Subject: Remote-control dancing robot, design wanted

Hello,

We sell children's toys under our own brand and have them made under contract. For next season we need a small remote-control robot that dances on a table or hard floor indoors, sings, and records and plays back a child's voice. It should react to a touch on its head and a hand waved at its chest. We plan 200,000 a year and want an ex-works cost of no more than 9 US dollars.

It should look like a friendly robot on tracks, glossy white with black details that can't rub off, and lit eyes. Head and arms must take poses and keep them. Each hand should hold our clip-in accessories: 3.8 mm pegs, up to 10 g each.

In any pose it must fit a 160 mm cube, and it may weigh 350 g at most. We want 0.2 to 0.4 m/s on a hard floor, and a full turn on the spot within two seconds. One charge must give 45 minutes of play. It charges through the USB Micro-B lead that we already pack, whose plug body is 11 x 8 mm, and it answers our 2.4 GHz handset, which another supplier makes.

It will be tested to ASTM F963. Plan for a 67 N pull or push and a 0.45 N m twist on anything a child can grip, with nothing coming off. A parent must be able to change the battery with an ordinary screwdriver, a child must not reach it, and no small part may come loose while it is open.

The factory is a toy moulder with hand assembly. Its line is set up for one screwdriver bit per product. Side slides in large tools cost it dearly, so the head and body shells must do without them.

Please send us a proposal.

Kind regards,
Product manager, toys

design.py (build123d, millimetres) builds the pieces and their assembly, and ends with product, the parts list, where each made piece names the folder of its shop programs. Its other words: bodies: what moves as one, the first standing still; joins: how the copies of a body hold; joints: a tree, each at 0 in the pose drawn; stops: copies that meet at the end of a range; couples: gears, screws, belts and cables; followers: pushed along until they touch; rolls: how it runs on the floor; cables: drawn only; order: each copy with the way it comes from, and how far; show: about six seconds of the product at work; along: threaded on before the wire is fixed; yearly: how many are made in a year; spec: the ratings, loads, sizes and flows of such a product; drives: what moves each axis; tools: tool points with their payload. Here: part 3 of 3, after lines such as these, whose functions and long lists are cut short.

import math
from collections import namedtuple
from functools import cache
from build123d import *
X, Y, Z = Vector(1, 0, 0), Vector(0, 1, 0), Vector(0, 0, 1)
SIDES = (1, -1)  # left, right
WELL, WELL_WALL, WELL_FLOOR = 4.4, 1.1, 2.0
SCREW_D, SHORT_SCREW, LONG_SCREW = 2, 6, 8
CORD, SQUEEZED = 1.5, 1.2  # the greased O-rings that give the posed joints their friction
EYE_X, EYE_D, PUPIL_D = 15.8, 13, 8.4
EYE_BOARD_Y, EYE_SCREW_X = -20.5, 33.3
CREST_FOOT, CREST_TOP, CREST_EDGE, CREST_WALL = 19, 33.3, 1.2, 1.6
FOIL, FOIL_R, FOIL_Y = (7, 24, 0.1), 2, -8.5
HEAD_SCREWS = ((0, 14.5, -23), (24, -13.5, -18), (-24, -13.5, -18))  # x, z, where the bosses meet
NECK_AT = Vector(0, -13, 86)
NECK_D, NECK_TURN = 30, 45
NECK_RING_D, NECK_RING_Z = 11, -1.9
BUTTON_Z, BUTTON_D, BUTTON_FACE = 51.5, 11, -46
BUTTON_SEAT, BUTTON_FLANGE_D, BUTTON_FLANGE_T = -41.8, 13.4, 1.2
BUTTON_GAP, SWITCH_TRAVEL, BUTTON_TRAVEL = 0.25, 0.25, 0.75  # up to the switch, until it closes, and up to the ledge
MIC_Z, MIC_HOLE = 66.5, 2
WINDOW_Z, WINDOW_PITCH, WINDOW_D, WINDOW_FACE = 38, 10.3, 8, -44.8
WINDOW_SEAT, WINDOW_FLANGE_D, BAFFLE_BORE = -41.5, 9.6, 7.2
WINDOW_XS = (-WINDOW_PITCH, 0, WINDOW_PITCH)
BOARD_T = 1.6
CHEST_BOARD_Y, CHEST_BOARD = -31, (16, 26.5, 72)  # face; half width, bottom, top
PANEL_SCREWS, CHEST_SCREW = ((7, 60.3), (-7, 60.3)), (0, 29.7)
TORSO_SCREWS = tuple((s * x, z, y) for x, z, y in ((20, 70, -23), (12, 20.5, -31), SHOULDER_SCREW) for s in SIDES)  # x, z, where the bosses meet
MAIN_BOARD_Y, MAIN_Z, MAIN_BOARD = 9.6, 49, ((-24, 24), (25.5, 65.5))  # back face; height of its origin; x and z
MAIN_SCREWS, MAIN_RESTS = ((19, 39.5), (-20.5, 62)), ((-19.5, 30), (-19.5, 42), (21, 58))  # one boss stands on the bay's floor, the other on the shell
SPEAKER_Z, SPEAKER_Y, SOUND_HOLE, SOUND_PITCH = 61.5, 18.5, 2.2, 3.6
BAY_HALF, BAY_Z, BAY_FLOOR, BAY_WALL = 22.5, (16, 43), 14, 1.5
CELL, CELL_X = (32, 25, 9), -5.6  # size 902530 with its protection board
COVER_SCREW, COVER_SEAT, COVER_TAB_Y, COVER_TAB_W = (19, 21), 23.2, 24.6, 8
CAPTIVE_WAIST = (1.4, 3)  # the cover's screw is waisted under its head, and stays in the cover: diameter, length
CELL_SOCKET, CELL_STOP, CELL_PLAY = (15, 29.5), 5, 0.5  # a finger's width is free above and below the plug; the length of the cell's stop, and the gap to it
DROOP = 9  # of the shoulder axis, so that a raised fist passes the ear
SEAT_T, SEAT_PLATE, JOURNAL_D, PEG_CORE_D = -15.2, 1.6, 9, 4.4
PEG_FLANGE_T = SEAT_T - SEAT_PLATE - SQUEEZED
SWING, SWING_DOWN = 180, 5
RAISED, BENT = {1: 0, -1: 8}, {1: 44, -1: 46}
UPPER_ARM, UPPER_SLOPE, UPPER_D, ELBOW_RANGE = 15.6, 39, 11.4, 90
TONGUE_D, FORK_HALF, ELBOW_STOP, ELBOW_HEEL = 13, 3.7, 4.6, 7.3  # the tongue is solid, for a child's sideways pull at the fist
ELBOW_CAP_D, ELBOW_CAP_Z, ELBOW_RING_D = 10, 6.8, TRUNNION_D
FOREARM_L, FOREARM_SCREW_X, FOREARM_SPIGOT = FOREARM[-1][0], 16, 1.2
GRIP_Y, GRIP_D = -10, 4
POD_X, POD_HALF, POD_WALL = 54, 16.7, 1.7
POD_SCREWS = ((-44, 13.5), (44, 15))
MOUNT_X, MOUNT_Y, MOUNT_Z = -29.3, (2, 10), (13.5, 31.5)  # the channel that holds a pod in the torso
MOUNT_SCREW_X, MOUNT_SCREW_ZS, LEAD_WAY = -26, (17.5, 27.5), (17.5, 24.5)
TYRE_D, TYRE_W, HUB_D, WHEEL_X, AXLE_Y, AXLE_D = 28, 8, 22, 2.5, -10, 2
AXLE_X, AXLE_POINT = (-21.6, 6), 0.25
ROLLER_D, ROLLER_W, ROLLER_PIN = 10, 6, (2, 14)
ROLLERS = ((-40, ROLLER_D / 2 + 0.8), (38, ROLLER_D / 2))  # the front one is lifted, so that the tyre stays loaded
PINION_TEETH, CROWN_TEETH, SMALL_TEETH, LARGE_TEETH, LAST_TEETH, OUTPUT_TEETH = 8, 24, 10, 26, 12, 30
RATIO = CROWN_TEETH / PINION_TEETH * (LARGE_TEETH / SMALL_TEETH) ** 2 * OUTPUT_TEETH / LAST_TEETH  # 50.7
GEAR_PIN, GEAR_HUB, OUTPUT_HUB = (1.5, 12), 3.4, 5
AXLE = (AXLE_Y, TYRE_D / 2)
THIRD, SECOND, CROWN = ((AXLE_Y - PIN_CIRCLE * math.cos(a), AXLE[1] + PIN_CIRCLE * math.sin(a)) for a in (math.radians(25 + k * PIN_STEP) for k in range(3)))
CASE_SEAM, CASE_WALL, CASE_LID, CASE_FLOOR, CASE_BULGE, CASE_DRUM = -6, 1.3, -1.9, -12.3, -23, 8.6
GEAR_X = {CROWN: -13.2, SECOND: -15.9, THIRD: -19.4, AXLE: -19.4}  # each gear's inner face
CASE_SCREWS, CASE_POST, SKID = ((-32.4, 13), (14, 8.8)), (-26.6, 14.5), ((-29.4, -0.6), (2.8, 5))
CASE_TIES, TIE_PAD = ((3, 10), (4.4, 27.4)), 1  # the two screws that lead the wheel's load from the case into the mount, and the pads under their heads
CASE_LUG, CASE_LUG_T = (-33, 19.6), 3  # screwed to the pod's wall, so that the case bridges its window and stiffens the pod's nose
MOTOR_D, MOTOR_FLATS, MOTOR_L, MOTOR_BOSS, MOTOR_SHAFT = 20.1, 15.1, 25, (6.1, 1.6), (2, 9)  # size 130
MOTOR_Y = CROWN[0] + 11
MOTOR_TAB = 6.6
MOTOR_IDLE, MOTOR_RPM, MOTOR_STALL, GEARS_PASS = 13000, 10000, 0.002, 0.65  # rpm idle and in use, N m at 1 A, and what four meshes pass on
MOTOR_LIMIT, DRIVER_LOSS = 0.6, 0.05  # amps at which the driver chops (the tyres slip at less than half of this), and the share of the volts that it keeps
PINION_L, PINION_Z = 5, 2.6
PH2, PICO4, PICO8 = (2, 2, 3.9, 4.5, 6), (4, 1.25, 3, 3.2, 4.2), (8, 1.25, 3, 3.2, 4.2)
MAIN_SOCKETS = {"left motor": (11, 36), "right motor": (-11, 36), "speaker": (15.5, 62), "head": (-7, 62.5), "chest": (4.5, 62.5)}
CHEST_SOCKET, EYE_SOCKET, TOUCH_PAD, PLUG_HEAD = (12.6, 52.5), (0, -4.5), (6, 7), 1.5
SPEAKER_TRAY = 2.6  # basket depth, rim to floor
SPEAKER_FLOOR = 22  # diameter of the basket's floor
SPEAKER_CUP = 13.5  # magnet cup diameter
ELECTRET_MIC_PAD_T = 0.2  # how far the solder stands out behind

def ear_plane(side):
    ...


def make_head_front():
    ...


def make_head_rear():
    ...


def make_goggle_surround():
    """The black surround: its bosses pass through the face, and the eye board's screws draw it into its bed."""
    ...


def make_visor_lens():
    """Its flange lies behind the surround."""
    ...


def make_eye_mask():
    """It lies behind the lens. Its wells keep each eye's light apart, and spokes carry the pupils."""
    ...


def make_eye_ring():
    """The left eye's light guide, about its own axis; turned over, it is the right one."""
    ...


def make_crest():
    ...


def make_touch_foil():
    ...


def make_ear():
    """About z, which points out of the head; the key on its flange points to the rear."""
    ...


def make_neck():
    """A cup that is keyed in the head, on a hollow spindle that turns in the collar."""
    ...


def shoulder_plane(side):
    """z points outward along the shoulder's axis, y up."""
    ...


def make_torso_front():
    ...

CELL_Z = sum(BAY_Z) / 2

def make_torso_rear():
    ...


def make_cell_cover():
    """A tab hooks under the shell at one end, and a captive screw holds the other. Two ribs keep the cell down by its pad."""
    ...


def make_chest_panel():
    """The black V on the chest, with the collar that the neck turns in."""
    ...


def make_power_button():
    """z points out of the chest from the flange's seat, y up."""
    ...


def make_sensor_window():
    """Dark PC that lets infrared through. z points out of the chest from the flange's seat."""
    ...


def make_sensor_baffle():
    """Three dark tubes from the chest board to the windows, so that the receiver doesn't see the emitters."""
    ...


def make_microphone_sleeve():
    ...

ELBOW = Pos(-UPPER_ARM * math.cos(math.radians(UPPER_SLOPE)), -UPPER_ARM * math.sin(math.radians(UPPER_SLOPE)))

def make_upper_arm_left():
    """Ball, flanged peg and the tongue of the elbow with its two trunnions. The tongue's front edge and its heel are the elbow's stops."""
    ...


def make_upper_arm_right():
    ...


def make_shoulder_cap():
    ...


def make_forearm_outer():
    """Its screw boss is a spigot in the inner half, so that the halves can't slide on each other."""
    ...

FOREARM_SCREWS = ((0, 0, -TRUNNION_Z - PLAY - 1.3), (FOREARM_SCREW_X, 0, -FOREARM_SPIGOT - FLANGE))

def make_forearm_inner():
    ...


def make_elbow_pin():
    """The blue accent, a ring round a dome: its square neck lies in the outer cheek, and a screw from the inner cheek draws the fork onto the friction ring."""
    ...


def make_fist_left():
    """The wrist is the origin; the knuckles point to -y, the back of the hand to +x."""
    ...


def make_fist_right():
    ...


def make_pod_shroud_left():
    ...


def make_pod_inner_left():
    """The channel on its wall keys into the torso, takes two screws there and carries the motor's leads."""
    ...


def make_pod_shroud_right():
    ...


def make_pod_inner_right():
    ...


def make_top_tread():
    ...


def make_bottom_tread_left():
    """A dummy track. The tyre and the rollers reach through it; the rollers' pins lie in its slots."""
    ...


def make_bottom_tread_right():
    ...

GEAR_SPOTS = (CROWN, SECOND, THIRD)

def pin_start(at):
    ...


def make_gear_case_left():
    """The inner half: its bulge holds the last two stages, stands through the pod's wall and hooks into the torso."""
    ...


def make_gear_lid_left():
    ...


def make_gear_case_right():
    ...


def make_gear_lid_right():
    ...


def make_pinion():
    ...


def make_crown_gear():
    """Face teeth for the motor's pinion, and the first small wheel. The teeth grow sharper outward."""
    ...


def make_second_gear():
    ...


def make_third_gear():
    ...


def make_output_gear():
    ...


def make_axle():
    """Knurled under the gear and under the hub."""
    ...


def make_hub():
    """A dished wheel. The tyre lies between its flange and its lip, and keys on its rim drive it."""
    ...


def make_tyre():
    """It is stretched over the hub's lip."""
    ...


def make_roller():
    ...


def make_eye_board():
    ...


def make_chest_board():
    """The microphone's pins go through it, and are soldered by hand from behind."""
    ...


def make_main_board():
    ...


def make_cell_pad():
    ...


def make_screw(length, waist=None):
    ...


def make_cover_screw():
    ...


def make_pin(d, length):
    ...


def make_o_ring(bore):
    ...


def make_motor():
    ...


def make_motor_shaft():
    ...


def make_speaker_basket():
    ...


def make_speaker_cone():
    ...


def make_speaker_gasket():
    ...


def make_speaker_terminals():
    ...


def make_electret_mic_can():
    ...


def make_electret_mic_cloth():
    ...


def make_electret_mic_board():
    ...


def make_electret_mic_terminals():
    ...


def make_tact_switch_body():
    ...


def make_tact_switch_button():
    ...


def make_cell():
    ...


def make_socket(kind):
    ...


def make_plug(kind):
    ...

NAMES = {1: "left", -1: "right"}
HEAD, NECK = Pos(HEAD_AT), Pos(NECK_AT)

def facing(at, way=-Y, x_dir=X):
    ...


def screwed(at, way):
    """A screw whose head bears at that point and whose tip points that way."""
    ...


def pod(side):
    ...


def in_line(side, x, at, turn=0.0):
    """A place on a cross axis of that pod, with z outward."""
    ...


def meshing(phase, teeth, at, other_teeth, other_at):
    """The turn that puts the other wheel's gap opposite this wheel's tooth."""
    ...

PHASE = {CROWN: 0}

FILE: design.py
PHASE[SECOND] = meshing(PHASE[CROWN], SMALL_TEETH, CROWN, LARGE_TEETH, SECOND)
PHASE[THIRD] = meshing(PHASE[SECOND], SMALL_TEETH, SECOND, LARGE_TEETH, THIRD)
PHASE[AXLE] = meshing(PHASE[THIRD], LAST_TEETH, THIRD, OUTPUT_TEETH, AXLE)


def gear(side, at):
    return in_line(side, GEAR_X[at], at, PHASE[at])


def motor(side):
    return facing((side * (POD_X + CASE_SEAM), MOTOR_Y, CROWN[1]), -Y, Z)


def shoulder(side):
    return shoulder_plane(side).location * Rot(0, 0, -side * RAISED[side])


def forearm(side):
    elbow = Pos(side * ELBOW.position.X, ELBOW.position.Y)
    return shoulder(side) * elbow * Rot(0, 0, 90 * (1 + side) - side * (BENT[side] - UPPER_SLOPE))


def fist(side):
    return forearm(side) * Pos(FOREARM_L, 0, 0) * Plane((0, 0, 0), x_dir=Z * side, z_dir=Y * -side).location * Rot(0, -side * DROOP, 0)


EYE_BOARD_AT = HEAD * facing((0, EYE_BOARD_Y + BOARD_T, 0))
CHEST_BOARD_AT = facing((0, CHEST_BOARD_Y + BOARD_T, BUTTON_Z))
MAIN_BOARD_AT = facing((0, MAIN_BOARD_Y, MAIN_Z))
SWITCH_AT, MIC_AT = facing((0, CHEST_BOARD_Y, BUTTON_Z)), facing((0, CHEST_BOARD_Y - ELECTRET_MIC_PAD_T, MIC_Z))
SPEAKER_AT = facing((0, SPEAKER_Y, SPEAKER_Z), Y)
on_main = lambda name: facing((MAIN_SOCKETS[name][0], MAIN_BOARD_Y - BOARD_T, MAIN_SOCKETS[name][1]))
PH2_AT = [on_main("left motor"), on_main("right motor"), on_main("speaker"), facing((CELL_SOCKET[0], MAIN_BOARD_Y, CELL_SOCKET[1]), Y)]
PICO4_AT = [on_main("head"), HEAD * facing((EYE_SOCKET[0], EYE_BOARD_Y + BOARD_T, EYE_SOCKET[1]), Y)]
PICO8_AT = [on_main("chest"), facing((CHEST_SOCKET[0], CHEST_BOARD_Y + BOARD_T, CHEST_SOCKET[1]), Y, Z)]
RING_Z = FORK_HALF - SQUEEZED / 2

SHORT_SCREWS = {
    "eye board": [HEAD * screwed((s * EYE_SCREW_X, EYE_BOARD_Y + BOARD_T, 0), -Y) for s in SIDES],
    "chest board": [screwed((x, CHEST_BOARD_Y + BOARD_T, z), -Y) for x, z in (*PANEL_SCREWS, CHEST_SCREW)],
    "main board": [screwed((x, MAIN_BOARD_Y - BOARD_T, z), Y) for x, z in MAIN_SCREWS],
    **{f"{NAMES[s]} case": [in_line(s, CASE_SEAM + WELL_FLOOR, at) for at in CASE_SCREWS] for s in SIDES},
    **{f"{NAMES[s]} forearm": [forearm(s) * screwed(at, Z) for at in FOREARM_SCREWS] for s in SIDES},
}
LONG_SCREWS = {
    "head": [HEAD * screwed((x, y + WELL_FLOOR, z), -Y) for x, z, y in HEAD_SCREWS],
    "torso": [screwed((x, y + WELL_FLOOR, z), -Y) for x, z, y in TORSO_SCREWS],
    **{f"{NAMES[s]} pod": [screwed((s * (POD_X - 1 - WELL_FLOOR), y, z), X * s) for y, z in POD_SCREWS] for s in SIDES},
    **{f"{NAMES[s]} lug": [in_line(s, CASE_SEAM, CASE_LUG)] for s in SIDES},
    **{f"{NAMES[s]} tie": [screwed((s * (POD_X - POD_HALF - TIE_PAD), y, z), X * s) for y, z in CASE_TIES] for s in SIDES},
    **{f"{NAMES[s]} mount": [screwed((s * (POD_X + MOUNT_SCREW_X), MOUNT_Y[1] - WELL_FLOOR, z), Y) for z in MOUNT_SCREW_ZS] for s in SIDES},
}

if __name__ == "__main__":
    short_screw, long_screw, gear_pin, roller_pin = make_screw(SHORT_SCREW), make_screw(LONG_SCREW), make_pin(*GEAR_PIN), make_pin(*ROLLER_PIN)
    ear, eye_ring, window, top_tread, roller = make_ear(), make_eye_ring(), make_sensor_window(), make_top_tread(), make_roller()
    cap, outer, inner, elbow_pin = make_shoulder_cap(), make_forearm_outer(), make_forearm_inner(), make_elbow_pin()
    can, shaft, pinion, crown, second, third, output = make_motor(), make_motor_shaft(), make_pinion(), make_crown_gear(), make_second_gear(), make_third_gear(), make_output_gear()
    axle, hub, tyre = make_axle(), make_hub(), make_tyre()
    assembly = Compound(children=[
        Pos(0, 0, 0) * make_torso_rear(),  # Torso rear-1
        Pos(0, 0, 0) * make_torso_front(),  # Torso front-1
        Pos(0, 0, 0) * make_chest_panel(),  # Chest panel-1
        Pos(0, 0, 0) * make_cell_cover(),  # Cell cover-1
        facing((0, BUTTON_SEAT, BUTTON_Z)) * make_power_button(),  # Power button-1
        *[facing((x, WINDOW_SEAT, WINDOW_Z)) * window for x in WINDOW_XS],  # Sensor window
        facing((0, CHEST_BOARD_Y, WINDOW_Z)) * make_sensor_baffle(),  # Sensor baffle-1
        CHEST_BOARD_AT * make_chest_board(),  # Chest board-1
        SWITCH_AT * make_tact_switch_body(),  # Power switch-1
        SWITCH_AT * make_tact_switch_button(),  # Switch plunger-1
        MIC_AT * make_electret_mic_can(),  # Microphone can-1
        MIC_AT * make_electret_mic_cloth(),  # Microphone cloth-1
        MIC_AT * make_electret_mic_board(),  # Microphone board-1
        MIC_AT * make_electret_mic_terminals(),  # Microphone terminals-1
        facing((0, CHEST_BOARD_Y, MIC_Z)) * make_microphone_sleeve(),  # Microphone sleeve-1
        MAIN_BOARD_AT * make_main_board(),  # Main board-1
        SPEAKER_AT * make_speaker_basket(),  # Speaker basket-1
        SPEAKER_AT * make_speaker_cone(),  # Speaker cone-1
        SPEAKER_AT * make_speaker_gasket(),  # Speaker gasket-1
        SPEAKER_AT * make_speaker_terminals(),  # Speaker terminals-1
        facing((CELL_X, BAY_FLOOR + CELL[2], CELL_Z), Y) * make_cell_pad(),  # Cell pad-1
        facing((CELL_X, BAY_FLOOR, CELL_Z), Y) * make_cell(),  # Cell-1
        screwed((COVER_SCREW[0], COVER_SEAT + 1.2, COVER_SCREW[1]), -Y) * make_cover_screw(),  # Cover screw-1
        *[at * make_socket(PH2) for at in PH2_AT],  # Power socket
        *[at * make_plug(PH2) for at in PH2_AT],  # Power plug
        *[at * make_socket(PICO4) for at in PICO4_AT],  # Head socket
        *[at * make_plug(PICO4) for at in PICO4_AT],  # Head plug
        *[at * make_socket(PICO8) for at in PICO8_AT],  # Chest socket
        *[at * make_plug(PICO8) for at in PICO8_AT],  # Chest plug
        NECK * make_neck(),  # Neck-1
        NECK * Pos(0, 0, NECK_RING_Z) * make_o_ring(NECK_RING_D),  # Neck friction ring-1
        HEAD * make_head_front(),  # Head front-1
        HEAD * make_head_rear(),  # Head rear-1
        HEAD * make_goggle_surround(),  # Goggle surround-1
        HEAD * make_visor_lens(),  # Visor lens-1
        HEAD * make_eye_mask(),  # Eye mask-1
        *[HEAD * Pos(s * EYE_X, 0, 0) * Rot(0, 90 - 90 * s, 0) * eye_ring for s in SIDES],  # Eye ring
        EYE_BOARD_AT * make_eye_board(),  # Eye board-1
        HEAD * make_crest(),  # Crest-1
        HEAD * Pos(0, FOIL_Y, CREST_TOP - CREST_WALL - FOIL[2]) * make_touch_foil(),  # Touch foil-1
        *[HEAD * ear_plane(s).location * ear for s in SIDES],  # Ear
        shoulder(1) * make_upper_arm_left(),  # Upper arm left-1
        shoulder(-1) * make_upper_arm_right(),  # Upper arm right-1
        *[shoulder(s) * cap for s in SIDES],  # Shoulder cap
        *[shoulder(s) * Pos(0, 0, PEG_FLANGE_T + SQUEEZED / 2) * make_o_ring(JOURNAL_D) for s in SIDES],  # Shoulder friction ring
        *[forearm(s) * outer for s in SIDES],  # Forearm outer
        *[forearm(s) * inner for s in SIDES],  # Forearm inner
        *[forearm(s) * elbow_pin for s in SIDES],  # Elbow pin
        *[forearm(s) * Pos(0, 0, RING_Z) * make_o_ring(ELBOW_RING_D) for s in SIDES],  # Elbow friction ring
        fist(1) * make_fist_left(),  # Fist left-1
        fist(-1) * make_fist_right(),  # Fist right-1
        pod(1) * make_pod_shroud_left(),  # Pod shroud left-1
        pod(-1) * make_pod_shroud_right(),  # Pod shroud right-1
        pod(1) * make_pod_inner_left(),  # Pod inner left-1
        pod(-1) * make_pod_inner_right(),  # Pod inner right-1
        *[pod(s) * top_tread for s in SIDES],  # Top tread
        pod(1) * make_bottom_tread_left(),  # Bottom tread left-1
        pod(-1) * make_bottom_tread_right(),  # Bottom tread right-1
        pod(1) * make_gear_case_left(),  # Gear case left-1
        pod(-1) * make_gear_case_right(),  # Gear case right-1
        pod(1) * make_gear_lid_left(),  # Gear lid left-1
        pod(-1) * make_gear_lid_right(),  # Gear lid right-1
        *[motor(s) * can for s in SIDES],  # Motor
        *[motor(s) * shaft for s in SIDES],  # Motor shaft
        *[motor(s) * Pos(0, 0, PINION_Z) * Rot(0, 0, 180 / PINION_TEETH) * pinion for s in SIDES],  # Pinion
        *[gear(s, CROWN) * crown for s in SIDES],  # Crown gear
        *[gear(s, SECOND) * second for s in SIDES],  # Second gear
        *[gear(s, THIRD) * third for s in SIDES],  # Third gear
        *[gear(s, AXLE) * output for s in SIDES],  # Output gear
        *[in_line(s, pin_start(at), at) * gear_pin for s in SIDES for at in GEAR_SPOTS],  # Gear pin
        *[in_line(s, AXLE_X[0], AXLE) * axle for s in SIDES],  # Axle
        *[in_line(s, WHEEL_X - TYRE_W / 2, AXLE) * hub for s in SIDES],  # Hub
        *[in_line(s, WHEEL_X - TYRE_W / 2, AXLE) * tyre for s in SIDES],  # Tyre
        *[in_line(s, WHEEL_X - ROLLER_W / 2, at) * roller for s in SIDES for at in ROLLERS],  # Roller
        *[in_line(s, WHEEL_X - ROLLER_PIN[1] / 2, at) * roller_pin for s in SIDES for at in ROLLERS],  # Roller pin
        *[at * short_screw for places in SHORT_SCREWS.values() for at in places],  # Short screw
        *[at * long_screw for places in LONG_SCREWS.values() for at in places],  # Long screw
    ])


# ======== The product


def screws(where):
    """The names of the screws that fasten this."""
    name, table = ("Short screw", SHORT_SCREWS) if where in SHORT_SCREWS else ("Long screw", LONG_SCREWS)
    order = [key for key, places in table.items() for _ in places]
    return [f"{name}-{k + 1}" for k, key in enumerate(order) if key == where]


def made(material, finish, *names):
    return {name: {"folder": name.lower().replace(" ", "_"), "material": material, "finish": finish} for name in names}


def handed(*names):
    return [f"{name} {hand}" for name in names for hand in NAMES.values()]


def xyz(v):
    return [round(c, 3) for c in Vector(v)]


def point(place, *at):
    return (place * Pos(*at)).position


def axis_of(place):
    return point(place, 0, 0, 1) - place.position


def hinge(name, on, at, axis, **more):
    return {"name": name, "type": "hinge", "on": on, "moves": name, "at": xyz(at), "axis": xyz(axis), **more}


def put(way, travel, *copies, **more):
    return {"put": list(copies), "from": xyz(way), "travel": travel, **more}


def group(name, first, *steps):
    return {"group": name, "steps": [{"put": [first] if isinstance(first, str) else first}, *steps]}


def cable(d, finish, start, *through, end, bodies=()):
    """A lead from one terminal to another; each terminal is a point and the way in which the lead leaves it."""
    points = [Vector(p) for p in (start[0], *through, end[0])]
    ways = [Vector(start[1]), *(((b - a).normalized() + (c - b).normalized()).normalized() for a, b, c in zip(points, points[1:], points[2:])), -Vector(end[1])]
    return {"d": d, "finish": finish, "through": [[(*bodies, *["torso"] * len(points))[k], xyz(p), xyz(w)] for k, (p, w) in enumerate(zip(points, ways))]}


def coil(start, end, radius, first, turns):
    """Points of a harness that winds about x, from one middle to the other; at the angle 0 it is on top and runs to the rear."""
    start, end, steps = Vector(start), Vector(end), round(8 * turns)
    return [start + (end - start) * k / steps + Vector(0, math.sin(a := math.radians(first + 45 * k)), math.cos(a)) * radius for k in range(steps + 1)]


def plug_top(place, kind, x=0.0):
    return point(place, x, 0, kind[4] + PLUG_HEAD), axis_of(place)


WHITE, BLACK = "#eceef1 plastic", "#1d1f22 plastic"
MOTOR_NAME, SWITCH_NAME = f"small brushed DC motor 130 with knurled shaft, 3.7 V, {MOTOR_IDLE} rpm", "tactile switch 6 x 6 x 5, surface mount, 1.6 N"
SPEAKER_NAME, MIC_NAME = "small loudspeaker 28 x 5, 8 ohm, 0.5 W", "electret microphone capsule 6 x 2.7, pins, -42 dB"
pieces = {
    **made("ABS", WHITE, "Head front", "Head rear", "Torso front", "Torso rear", "Cell cover", *handed("Pod shroud", "Pod inner")),
    **made("ABS", "#2b2e33 plastic", "Goggle surround", "Crest", "Ear", "Neck", "Chest panel"),
    **made("ABS", BLACK, "Sensor baffle", "Shoulder cap", "Forearm outer", "Forearm inner", "Top tread", *handed("Fist", "Bottom tread")),
    **made("ABS", "#a9b0b6 plastic", "Eye mask"),
    **made("ABS", "#c9ccd0 plastic", "Power button"),
    **made("ABS", "#3f86e0 plastic", "Elbow pin"),
    **made("PC", "clear", "Visor lens"),
    **made("PC", "#6fdcff plastic", "Eye ring"),
    **made("PC", "#17151a plastic", "Sensor window"),
    **made("PC", BLACK, *handed("Upper arm")),
    **made("PA6", "#f1ecd9 plastic", "Pinion", "Second gear", "Output gear"),
    **made("acetal (POM)", "white plastic", "Crown gear", "Third gear"),
    **made("acetal (POM)", BLACK, "Roller", *handed("Gear case", "Gear lid")),
    **made("PA6", BLACK, "Hub"),
    **made("rubber NR", "black rubber", "Tyre"),
    **made("silicone", "black rubber", "Microphone sleeve"),
    **made("foam", "black", "Cell pad"),
    **made("copper", "copper", "Touch foil"),
    **made("cold-heading steel C10C", "nickel", "Axle"),
    **made("FR4", "green", "Main board", "Chest board", "Eye board"),
    "Motor": {"bought": MOTOR_NAME, "material": "steel", "finish": "zinc steel", "grams": 16.6},
    "Motor shaft": {"bought": MOTOR_NAME, "material": "steel", "finish": "steel", "grams": 0.27},
    "Power switch": {"bought": SWITCH_NAME, "material": "pa6", "finish": "black plastic", "grams": 0.25},
    "Switch plunger": {"bought": SWITCH_NAME, "material": "pom", "finish": "grey plastic", "grams": 0.034},
    "Speaker basket": {"bought": SPEAKER_NAME, "material": "zinc steel", "finish": "zinc steel", "grams": 5.2},
    "Speaker cone": {"bought": SPEAKER_NAME, "material": "paper or polyester film", "finish": "black", "grams": 0.16, "flexible": True},
    "Speaker gasket": {"bought": SPEAKER_NAME, "material": "grey board", "finish": "grey", "grams": 0.08},
    "Speaker terminals": {"bought": SPEAKER_NAME, "material": "epoxy board with solder pads", "finish": "green", "grams": 0.03},
    "Microphone can": {"bought": MIC_NAME, "material": "aluminium", "finish": "aluminium", "grams": 0.16},
    "Microphone cloth": {"bought": MIC_NAME, "material": "polyester cloth", "finish": "black", "grams": 0.001},
    "Microphone board": {"bought": MIC_NAME, "material": "glass epoxy board", "finish": "green", "grams": 0.084},
    "Microphone terminals": {"bought": MIC_NAME, "material": "tinned copper", "finish": "tin", "grams": 0.004},
    "Cell": {"bought": "lithium polymer pouch cell 902530, 3.7 V, 600 mAh, 3 A, with a protection board that has its own thermistor", "material": "foil pouch, lithium polymer", "finish": "aluminium", "grams": 14},
    **{f"{use} {part}": {"bought": f"{kind} {part}", "material": "PA6", "finish": "#f1ecd9 plastic", "grams": 0.15}
       for use, kind in (("Power", "JST PH 2-way, 2 A,"), ("Head", "Molex PicoBlade 4-way, 1 A,"), ("Chest", "Molex PicoBlade 8-way, 1 A,")) for part in ("socket", "plug")},
    **{f"{joint} friction ring": {"bought": f"ORING {bore}x{CORD}"} for joint, bore in (("Neck", NECK_RING_D), ("Shoulder", JOURNAL_D), ("Elbow", ELBOW_RING_D))},
    "Gear pin": {"bought": "ISO2338 {}x{}".format(*GEAR_PIN)},
    "Roller pin": {"bought": "ISO2338 {}x{}".format(*ROLLER_PIN)},
    "Short screw": {"bought": f"TAPPING {SCREW_D}x{SHORT_SCREW}"},
    "Long screw": {"bought": f"TAPPING {SCREW_D}x{LONG_SCREW}"},
    "Cover screw": {"bought": f"captive tapping screw {SCREW_D} x {LONG_SCREW}, pan head, waisted shank", "material": "steel", "finish": "zinc steel", "grams": 0.25,
                    "threads": [{"male": True, "d": SCREW_D, "pitch": -0.8, "from": [0, 0, -CAPTIVE_WAIST[1]], "to": [0, 0, -LONG_SCREW]}]},
}

bodies = {
    "torso": ["Torso rear-1"],
    "neck": ["Neck-1", "Neck friction ring-1", "Head front-1", "Head rear-1", "Goggle surround-1", "Visor lens-1", "Eye mask-1", "Eye ring-1", "Eye ring-2", "Eye board-1",
             "Head socket-2", "Head plug-2", "Crest-1", "Touch foil-1", "Ear-1", "Ear-2", *screws("eye board"), *screws("head")],
    "button": ["Power button-1"],
    "switch": ["Switch plunger-1"],
}
joints = [
    hinge("neck", "torso", NECK_AT, Z, range=[-NECK_TURN, NECK_TURN], holds_by=["Neck friction ring-1", "Chest panel-1"]),
    {"name": "button", "type": "slide", "on": "torso", "moves": "button", "at": [0, BUTTON_SEAT, BUTTON_Z], "axis": [0, 1, 0], "range": [0, BUTTON_TRAVEL]},
    # The switch bottoms as it closes, and stops the finger; the rest of this range is the margin for the mouldings' scatter
    {"name": "switch", "type": "slide", "on": "torso", "moves": "switch", "at": xyz(SWITCH_AT.position), "axis": [0, 1, 0], "range": [0, BUTTON_TRAVEL - BUTTON_GAP]},
]
stops = [{"joint": "neck", "at": s * NECK_TURN, "between": ["Neck-1", "Chest panel-1"]} for s in SIDES]
stops += [{"joint": "button", "at": 0, "between": ["Power button-1", "Chest panel-1"]}, {"joint": "button", "at": BUTTON_TRAVEL, "between": ["Power button-1", "Torso front-1"]}]
joins = [["Touch foil-1", "Crest-1", "glue"], ["Speaker gasket-1", "Torso rear-1", "glue"], ["Cell pad-1", "Cell-1", "glue"],
         ["Power switch-1", "Chest board-1", "solder"], ["Microphone terminals-1", "Chest board-1", "solder"]]
SOCKETS = {**{("Power", k): "Main" for k in (1, 2, 3, 4)}, ("Head", 1): "Main", ("Head", 2): "Eye", ("Chest", 1): "Main", ("Chest", 2): "Chest"}
for (use, k), board in SOCKETS.items():
    joins += [[f"{use} socket-{k}", f"{board} board-1", "solder"], [f"{use} plug-{k}", f"{use} socket-{k}", "press"]]
couples, drives, side_groups, cables = [], [], [], []
WHEEL_STALL = MOTOR_STALL * RATIO * GEARS_PASS

for k, (s, hand) in enumerate(NAMES.items(), 1):
    out, along = X * s, axis_of(shoulder(s))
    upper, pins, rollers = f"Upper arm {hand}-1", [f"Gear pin-{3 * k - n}" for n in (2, 1, 0)], (2 * k - 1, 2 * k)
    bodies |= {
        f"{hand} shoulder": [upper, f"Shoulder cap-{k}", f"Shoulder friction ring-{k}"],
        f"{hand} elbow": [f"Forearm outer-{k}", f"Forearm inner-{k}", f"Elbow pin-{k}", f"Elbow friction ring-{k}", f"Fist {hand}-1", *screws(f"{hand} forearm")],
        f"{hand} wheel": [f"Axle-{k}", f"Output gear-{k}", f"Hub-{k}", f"Tyre-{k}"],
        f"{hand} third gear": [f"Third gear-{k}"],
        f"{hand} second gear": [f"Second gear-{k}"],
        f"{hand} crown gear": [f"Crown gear-{k}"],
        f"{hand} rotor": [f"Motor shaft-{k}", f"Pinion-{k}"],
        **{f"{hand} {end} roller": [f"Roller-{n}"] for end, n in zip(("front", "rear"), rollers)},
    }
    swing, bend = [a - SWING_DOWN - RAISED[s] for a in (0, SWING)], [a - BENT[s] for a in (0, ELBOW_RANGE)]
    joints += [
        hinge(f"{hand} shoulder", "torso", shoulder(s).position, along * -s, range=swing, holds_by=[f"Shoulder friction ring-{k}", "Torso rear-1"]),
        hinge(f"{hand} elbow", f"{hand} shoulder", forearm(s).position, along * -s, range=bend, holds_by=[f"Elbow friction ring-{k}", upper], after={f"{hand} shoulder": 40 - RAISED[s]}),
        *(hinge(f"{hand} {name}", "torso", gear(s, at).position, X) for name, at in (("wheel", AXLE), ("third gear", THIRD), ("second gear", SECOND), ("crown gear", CROWN))),
        hinge(f"{hand} rotor", "torso", motor(s).position, Y * s),
        *(hinge(f"{hand} {end} roller", "torso", in_line(s, WHEEL_X, at).position, X) for end, at in zip(("front", "rear"), ROLLERS)),
    ]
    stops += [{"joint": f"{hand} shoulder", "at": a, "between": [upper, shell]} for a, shell in zip(swing, ("Torso rear-1", "Torso front-1"))]
    stops += [{"joint": f"{hand} elbow", "at": a, "between": [upper, f"Forearm inner-{k}"]} for a in bend]
    joins += [[f"Shoulder cap-{k}", upper, "glue"], [f"Pinion-{k}", f"Motor shaft-{k}", "press"], [f"Output gear-{k}", f"Axle-{k}", "press"], [f"Hub-{k}", f"Axle-{k}", "press"],
              [f"Tyre-{k}", f"Hub-{k}", "press"], *([pin, f"Gear case {hand}-1", "press"] for pin in pins)]
    train = (("wheel", "Output gear", None), ("third gear", "Third gear", -OUTPUT_TEETH / LAST_TEETH), ("second gear", "Second gear", -LARGE_TEETH / SMALL_TEETH),
             ("crown gear", "Crown gear", -LARGE_TEETH / SMALL_TEETH), ("rotor", "Pinion", CROWN_TEETH / PINION_TEETH))
    couples += [{"follows": f"{hand} {b[0]}", "drive": f"{hand} {a[0]}", "ratio": b[2], "between": [f"{b[1]}-{k}", f"{a[1]}-{k}"]} for a, b in zip(train, train[1:])]
    drives.append({"joint": f"{hand} wheel", "by": [f"Motor-{k}", f"Motor shaft-{k}"], "rated": round(WHEEL_STALL * (1 - MOTOR_RPM / MOTOR_IDLE), 3),
                   "peak": round(WHEEL_STALL * MOTOR_LIMIT, 3), "speed": round((MOTOR_RPM - DRIVER_LOSS * MOTOR_IDLE) * 6 / RATIO), "brake": False})
    side_groups += [
        group(f"{hand} motor", [f"Motor-{k}", f"Motor shaft-{k}"], put(-Y, 10, f"Pinion-{k}")),
        group(f"{hand} axle", f"Axle-{k}", put(-out, 10, f"Output gear-{k}")),
        group(f"{hand} wheel", f"Hub-{k}", put(out, 10, f"Tyre-{k}")),
        *(group(f"roller {n}", f"Roller-{n}", put(out, 15, f"Roller pin-{n}")) for n in rollers),
        group(f"{hand} tread", f"Bottom tread {hand}-1", *(put(Z, 15, f"@roller {n}") for n in rollers)),
        group(f"{hand} drive", f"Gear case {hand}-1", put(out, 20, *pins),
              *(put(out, 25, name) for name in (f"@{hand} axle", f"Third gear-{k}", f"Second gear-{k}", f"Crown gear-{k}", f"@{hand} motor", f"Gear lid {hand}-1")),
              put(out, 12, *screws(f"{hand} case")), put(out, 12, f"@{hand} wheel")),
        group(f"{hand} running gear", f"@{hand} tread", put(Z, 20, f"@{hand} drive")),
        group(f"{hand} pod", f"Pod inner {hand}-1", put(out, 30, f"@{hand} running gear"), put(-out, 12, *screws(f"{hand} tie")), put(out, 12, *screws(f"{hand} lug")),
              put(out, 20, f"Top tread-{k}"), put(out, 25, f"Pod shroud {hand}-1"), put(-out, 25, *screws(f"{hand} pod"))),
        group(f"{hand} upper arm", upper, put(along, 6, f"Shoulder cap-{k}"), put(-along, 8, f"Shoulder friction ring-{k}")),
        group(f"{hand} arm", f"Forearm outer-{k}", put(along, 12, f"Elbow pin-{k}"), put(-along, 8, f"Elbow friction ring-{k}"), put(-along, 20, f"@{hand} upper arm"), put(-along, 20, f"Fist {hand}-1"),
              put(-along, 30, f"Forearm inner-{k}"), put(-along, 12, *screws(f"{hand} forearm"))),
    ]

order = [
    *side_groups,
    group("eyes", "Eye mask-1", put(-Y, 8, "Eye ring-1", "Eye ring-2")),
    group("eye board", "Eye board-1", put(Y, 8, "Head socket-2")),
    group("crest", "Crest-1", put(-Z, 16, "Touch foil-1")),
    group("neck", "Neck-1", put(-Z, 12, "Neck friction ring-1")),
    group("head", "Head front-1", put(-Y, 20, "Goggle surround-1"), put(Y, 45, "Visor lens-1"), put(Y, 45, "@eyes"), put(Y, 30, "@eye board"),
          put(Y, 30, *screws("eye board")), put(Y, 25, "Head plug-2"),
          put(Y, 40, "@crest"), put(Y, 25, "Ear-1", "Ear-2"), put(Y, 30, "@neck"), put(Y, 45, "Head rear-1"), put(Y, 60, *screws("head"))),
    group("chest board", "Chest board-1", put(-Y, 8, "Power switch-1", "Switch plunger-1"),
          put(-Y, 8, *(f"Microphone {part}-1" for part in ("can", "cloth", "board", "terminals"))), put(-Y, 8, "Microphone sleeve-1"), put(Y, 8, "Chest socket-2")),
    group("chest", "Torso front-1", put(-Y, 15, "Power button-1"), put(-Y, 60, "Chest panel-1"), put(Y, 50, *(f"Sensor window-{n}" for n in (1, 2, 3))), put(Y, 45, "Sensor baffle-1"),
          put(Y, 45, "@chest board"), put(Y, 40, *screws("chest board")), put(Y, 35, "Chest plug-2"), put(Z, 15, "@head")),
    group("main board", "Main board-1", put(-Y, 8, "Power socket-1", "Power socket-2", "Power socket-3", "Head socket-1", "Chest socket-1"), put(Y, 8, "Power socket-4")),
    group("cell", "Cell-1", put(Y, 8, "Cell pad-1")),
    {"put": ["Torso rear-1"]},
    put(-Y, 50, *(f"Speaker {part}-1" for part in ("basket", "cone", "gasket", "terminals"))),
    put(-Y, 45, "@main board"),
    put(-Y, 45, *screws("main board")),
    *(step for hand in NAMES.values() for step in (put(-Y, 90, f"@{hand} pod"), put(-Y, 45, *screws(f"{hand} mount")))),
    put(-Y, 35, "Power plug-1", "Power plug-2", "Power plug-3"),
    *(put(-Y, 45, f"@{hand} arm") for hand in NAMES.values()),
    put(-Y, 35, "Head plug-1", "Chest plug-1"),  # the chest lies beside the back for this, on its two long harnesses
    put(-Y, 100, "@chest"),
    put(Y, 65, *screws("torso")),
    put(Y, 25, "Power plug-4"),  # into the empty bay, with the cell outside on its leads
    put(Y, 20, "@cell"),
    {"put": ["Cell cover-1"], "path": [[6, 2.5, 0], [0, 25, 0]], "turn": {"at": [-BAY_HALF - 1, COVER_TAB_Y + 2.5, CELL_Z], "axis": [0, 0, 1], "angle": 20}},
    put(Y, 12, "Cover screw-1"),
]

# Rails: VBUS, 5 V 0.3 A, from the USB socket to the charger.
#        VBAT, 3.7 V, from the cell (Power plug-4, 2 A) through a resettable fuse of 1.1 A to the charger and the power latch. Switched off, it gives a few microamps.
#        VSYS, 3.7 V, 0.7 A running and 1.7 A at most, from the latch to the motor driver, the amplifier, the regulator and the head.
#        3V3, 40 mA, from the regulator to controller, flash, radio and the chest's sensors.
# Left and right motor: a DRV8833 driver, which chops each at 0.6 A. The controller reads its two shunts, and stops a motor that stays at that limit for a second.
#        A red and a black lead run through the pod's mount (Power plug-1, -2).
# Speaker: PAM8302 amplifier, 0.42 W at most (Power plug-3).
# Power button, microphone, two infrared emitters and the receiver: controller pins, by the 8-way chest harness.
# Eye lamps and touch sensor: VSYS and controller pins, by the 4-way harness up the neck; one wire from the eye board to the foil.
# There is no stop button: the power button closes the latch, and at the next press, or after five idle minutes, the controller lets it go.
POLES = ((1, "red plastic"), (-1, "black plastic"))
for k, s in enumerate(SIDES):
    for pole, finish in POLES:
        tab, gap, (x, z) = point(motor(s), pole * MOTOR_TAB, 0, -MOTOR_L - 2.5), POD_X - 13.7 - 0.55 * pole, MAIN_SOCKETS["left motor"]
        run, rise = 9.6 + 0.4 * pole, 3.7 + 0.55 * pole
        way = [(POD_X - 7, 38.8, 25), (POD_X - 9.5, 39, 17), (POD_X - 12, 36.5, 11.5)] if pole > 0 else [(POD_X - 7, 38, 13), (POD_X - 10.5, 36.8, 9.5)]
        way += [(gap + 0.2, 31, run), (gap, 20, run), (gap, 12, 10.6), (gap, 6.3, 12.3), (gap, rise, 16), (gap - 0.4, rise, 19.8), (gap - 4, rise + 0.4, 22.8), (27, rise, 22.6),
                (x + 7.5 + 0.4 * pole, rise - 4.5, 25.5 + 0.5 * pole), (x + 1.5 + pole, -5, z - 4)]
        cables.append(cable(0.9, finish, (tab, Y), *((s * a, b, c) for a, b, c in way), end=plug_top(PH2_AT[k], PH2, s * pole)))
for pole, finish in POLES:
    x, z = MAIN_SOCKETS["speaker"]
    pad = point(SPEAKER_AT, 0.1 * SPEAKER_CUP * pole, -(SPEAKER_FLOOR + SPEAKER_CUP) / 4, -SPEAKER_TRAY - 1.3)
    cables.append(cable(0.9, finish, (pad, -Y), (pole + 2, 6, 70.5), (x / 2 + pole, -3, 68 + pole), (x - 2.5 + pole, -4.5, z + 1.8), end=plug_top(PH2_AT[2], PH2, pole)))
    (x, z), end, aside = CELL_SOCKET, CELL_X + CELL[0] / 2, 0.55 * pole
    loop = ((x - 1.5, 18.2, 25.1 - aside), (x + 1.7 + 0.7 * aside, 18.2, 26.4 - 0.7 * aside), (x + 3 + aside, 18.2, z),
            *coil((x + 3 + aside, 21.8, z + 5), (x + 0.9 * pole, 21.8, z + 3.6), 3.6, -90, 0.75))
    cables.append(cable(1, finish, ((end, 18.2, 25 - aside), X), *loop, end=plug_top(PH2_AT[3], PH2, pole)))
# Both harnesses are coiled in the torso's empty middle. They pull out to 150, so that the chest can lie beside the back while they are plugged in.
HEAD_LOOP = ((0, -12.4, 60), (-1, -8.6, 51), *coil((-2.5, -15.5, 42.5), (-13, -15.5, 42.5), 9, 90, 1.5), (-12.6, -22.5, 51.5), (-10.6, -16.5, 58.8), (-8, -8, 62.2))
CHEST_LOOP = (*coil((CHEST_SOCKET[0], -16, 42), (4.8, -16, 42), 10.5, 0, 1.75), (4.3, -24.8, 50.5), (4.2, -19.5, 57.5), (4.4, -11, 61.8))
foil = point(HEAD, 2, FOIL_Y, CREST_TOP - CREST_WALL - FOIL[2])
cables += [
    cable(2, "grey plastic", plug_top(PICO4_AT[1], PICO4), NECK_AT + Z * 14, NECK_AT + Z * 4, NECK_AT - Z * 6, NECK_AT - Z * 14, *HEAD_LOOP, end=plug_top(PICO4_AT[0], PICO4), bodies=["neck"] * 4),
    cable(2.8, "grey plastic", plug_top(PICO8_AT[1], PICO8), *CHEST_LOOP, end=plug_top(PICO8_AT[0], PICO8)),
    cable(0.8, "yellow plastic", (foil, -Z), point(HEAD, 5, FOIL_Y, 21), point(HEAD, 6, -11, 11), end=(point(EYE_BOARD_AT, *TOUCH_PAD, 0), Y), bodies=["neck"] * 4),
]

product = {
    "name": "Remote-control dancing toy robot",
    "yearly": 200000,
    "pieces": pieces,
    "bodies": bodies,
    "joins": joins,
    "joints": joints,
    "stops": stops,
    "couples": couples,
    "followers": [{"joint": "switch", "between": ["Switch plunger-1", "Power button-1"], "toward": -1}],
    "drives": drives,
    "tools": [{"on": f"Fist {hand}-1", "at": xyz(point(fist(s), 0, GRIP_Y, 0)), "payload_kg": 0.01} for s, hand in NAMES.items()],
    "rolls": {"along": [0, -1, 0], "wheels": [["left wheel", "Tyre-1"], ["right wheel", "Tyre-2"], ["left rear roller", "Roller-2"], ["right rear roller", "Roller-4"]]},
    "cables": cables,
    "order": order,
    "show": [
        {"move": {"button": BUTTON_GAP + SWITCH_TRAVEL}, "seconds": 0.3},
        {"move": {"button": 0}, "light": True, "seconds": 0.3},
        {"move": {"roll": 70, "neck": 40, "left elbow": 40}, "seconds": 1},
        {"move": {"roll": 10, "neck": -40, "left elbow": 0, "right elbow": 40}, "seconds": 1},
        {"move": {"roll": 40, "neck": 0, "right elbow": 0}, "seconds": 0.6},
        {"move": {"roll": -30, "left shoulder": 125, "right shoulder": 110}, "seconds": 1.2},
        {"move": {"roll": 30, "left elbow": -35, "right elbow": -35}, "seconds": 0.8},
        {"move": {"roll": 0, "left shoulder": 0, "right shoulder": 0, "left elbow": 0, "right elbow": 0}, "seconds": 1.2},
    ],
    # The loads are a child's hand as toys are tested with it (ASTM F963): 67 N and 0.45 N m.
    "spec": {"size": [142, None, 145], "grams": 300, "volts": 3.7, "watts": 2.6, "run_hours": 0.75,
             "loads": [{"on": "Crest-1", "newtons": 67, "way": [0, 0, -1]},
                       {"on": "Fist left-1", "newtons": 67, "way": xyz(axis_of(shoulder(1))), "at": xyz(point(fist(1), 0, GRIP_Y, 0))},
                       {"on": "Pod inner left-1", "newtons": 67, "way": [1, 0, 0], "at": [POD_X - POD_HALF, POD_SCREWS[0][0], POD_SCREWS[0][1]]},
                       *({"joint": name, "newton_metres": 0.45} for name in ("neck", "left shoulder", "left elbow"))]},
}
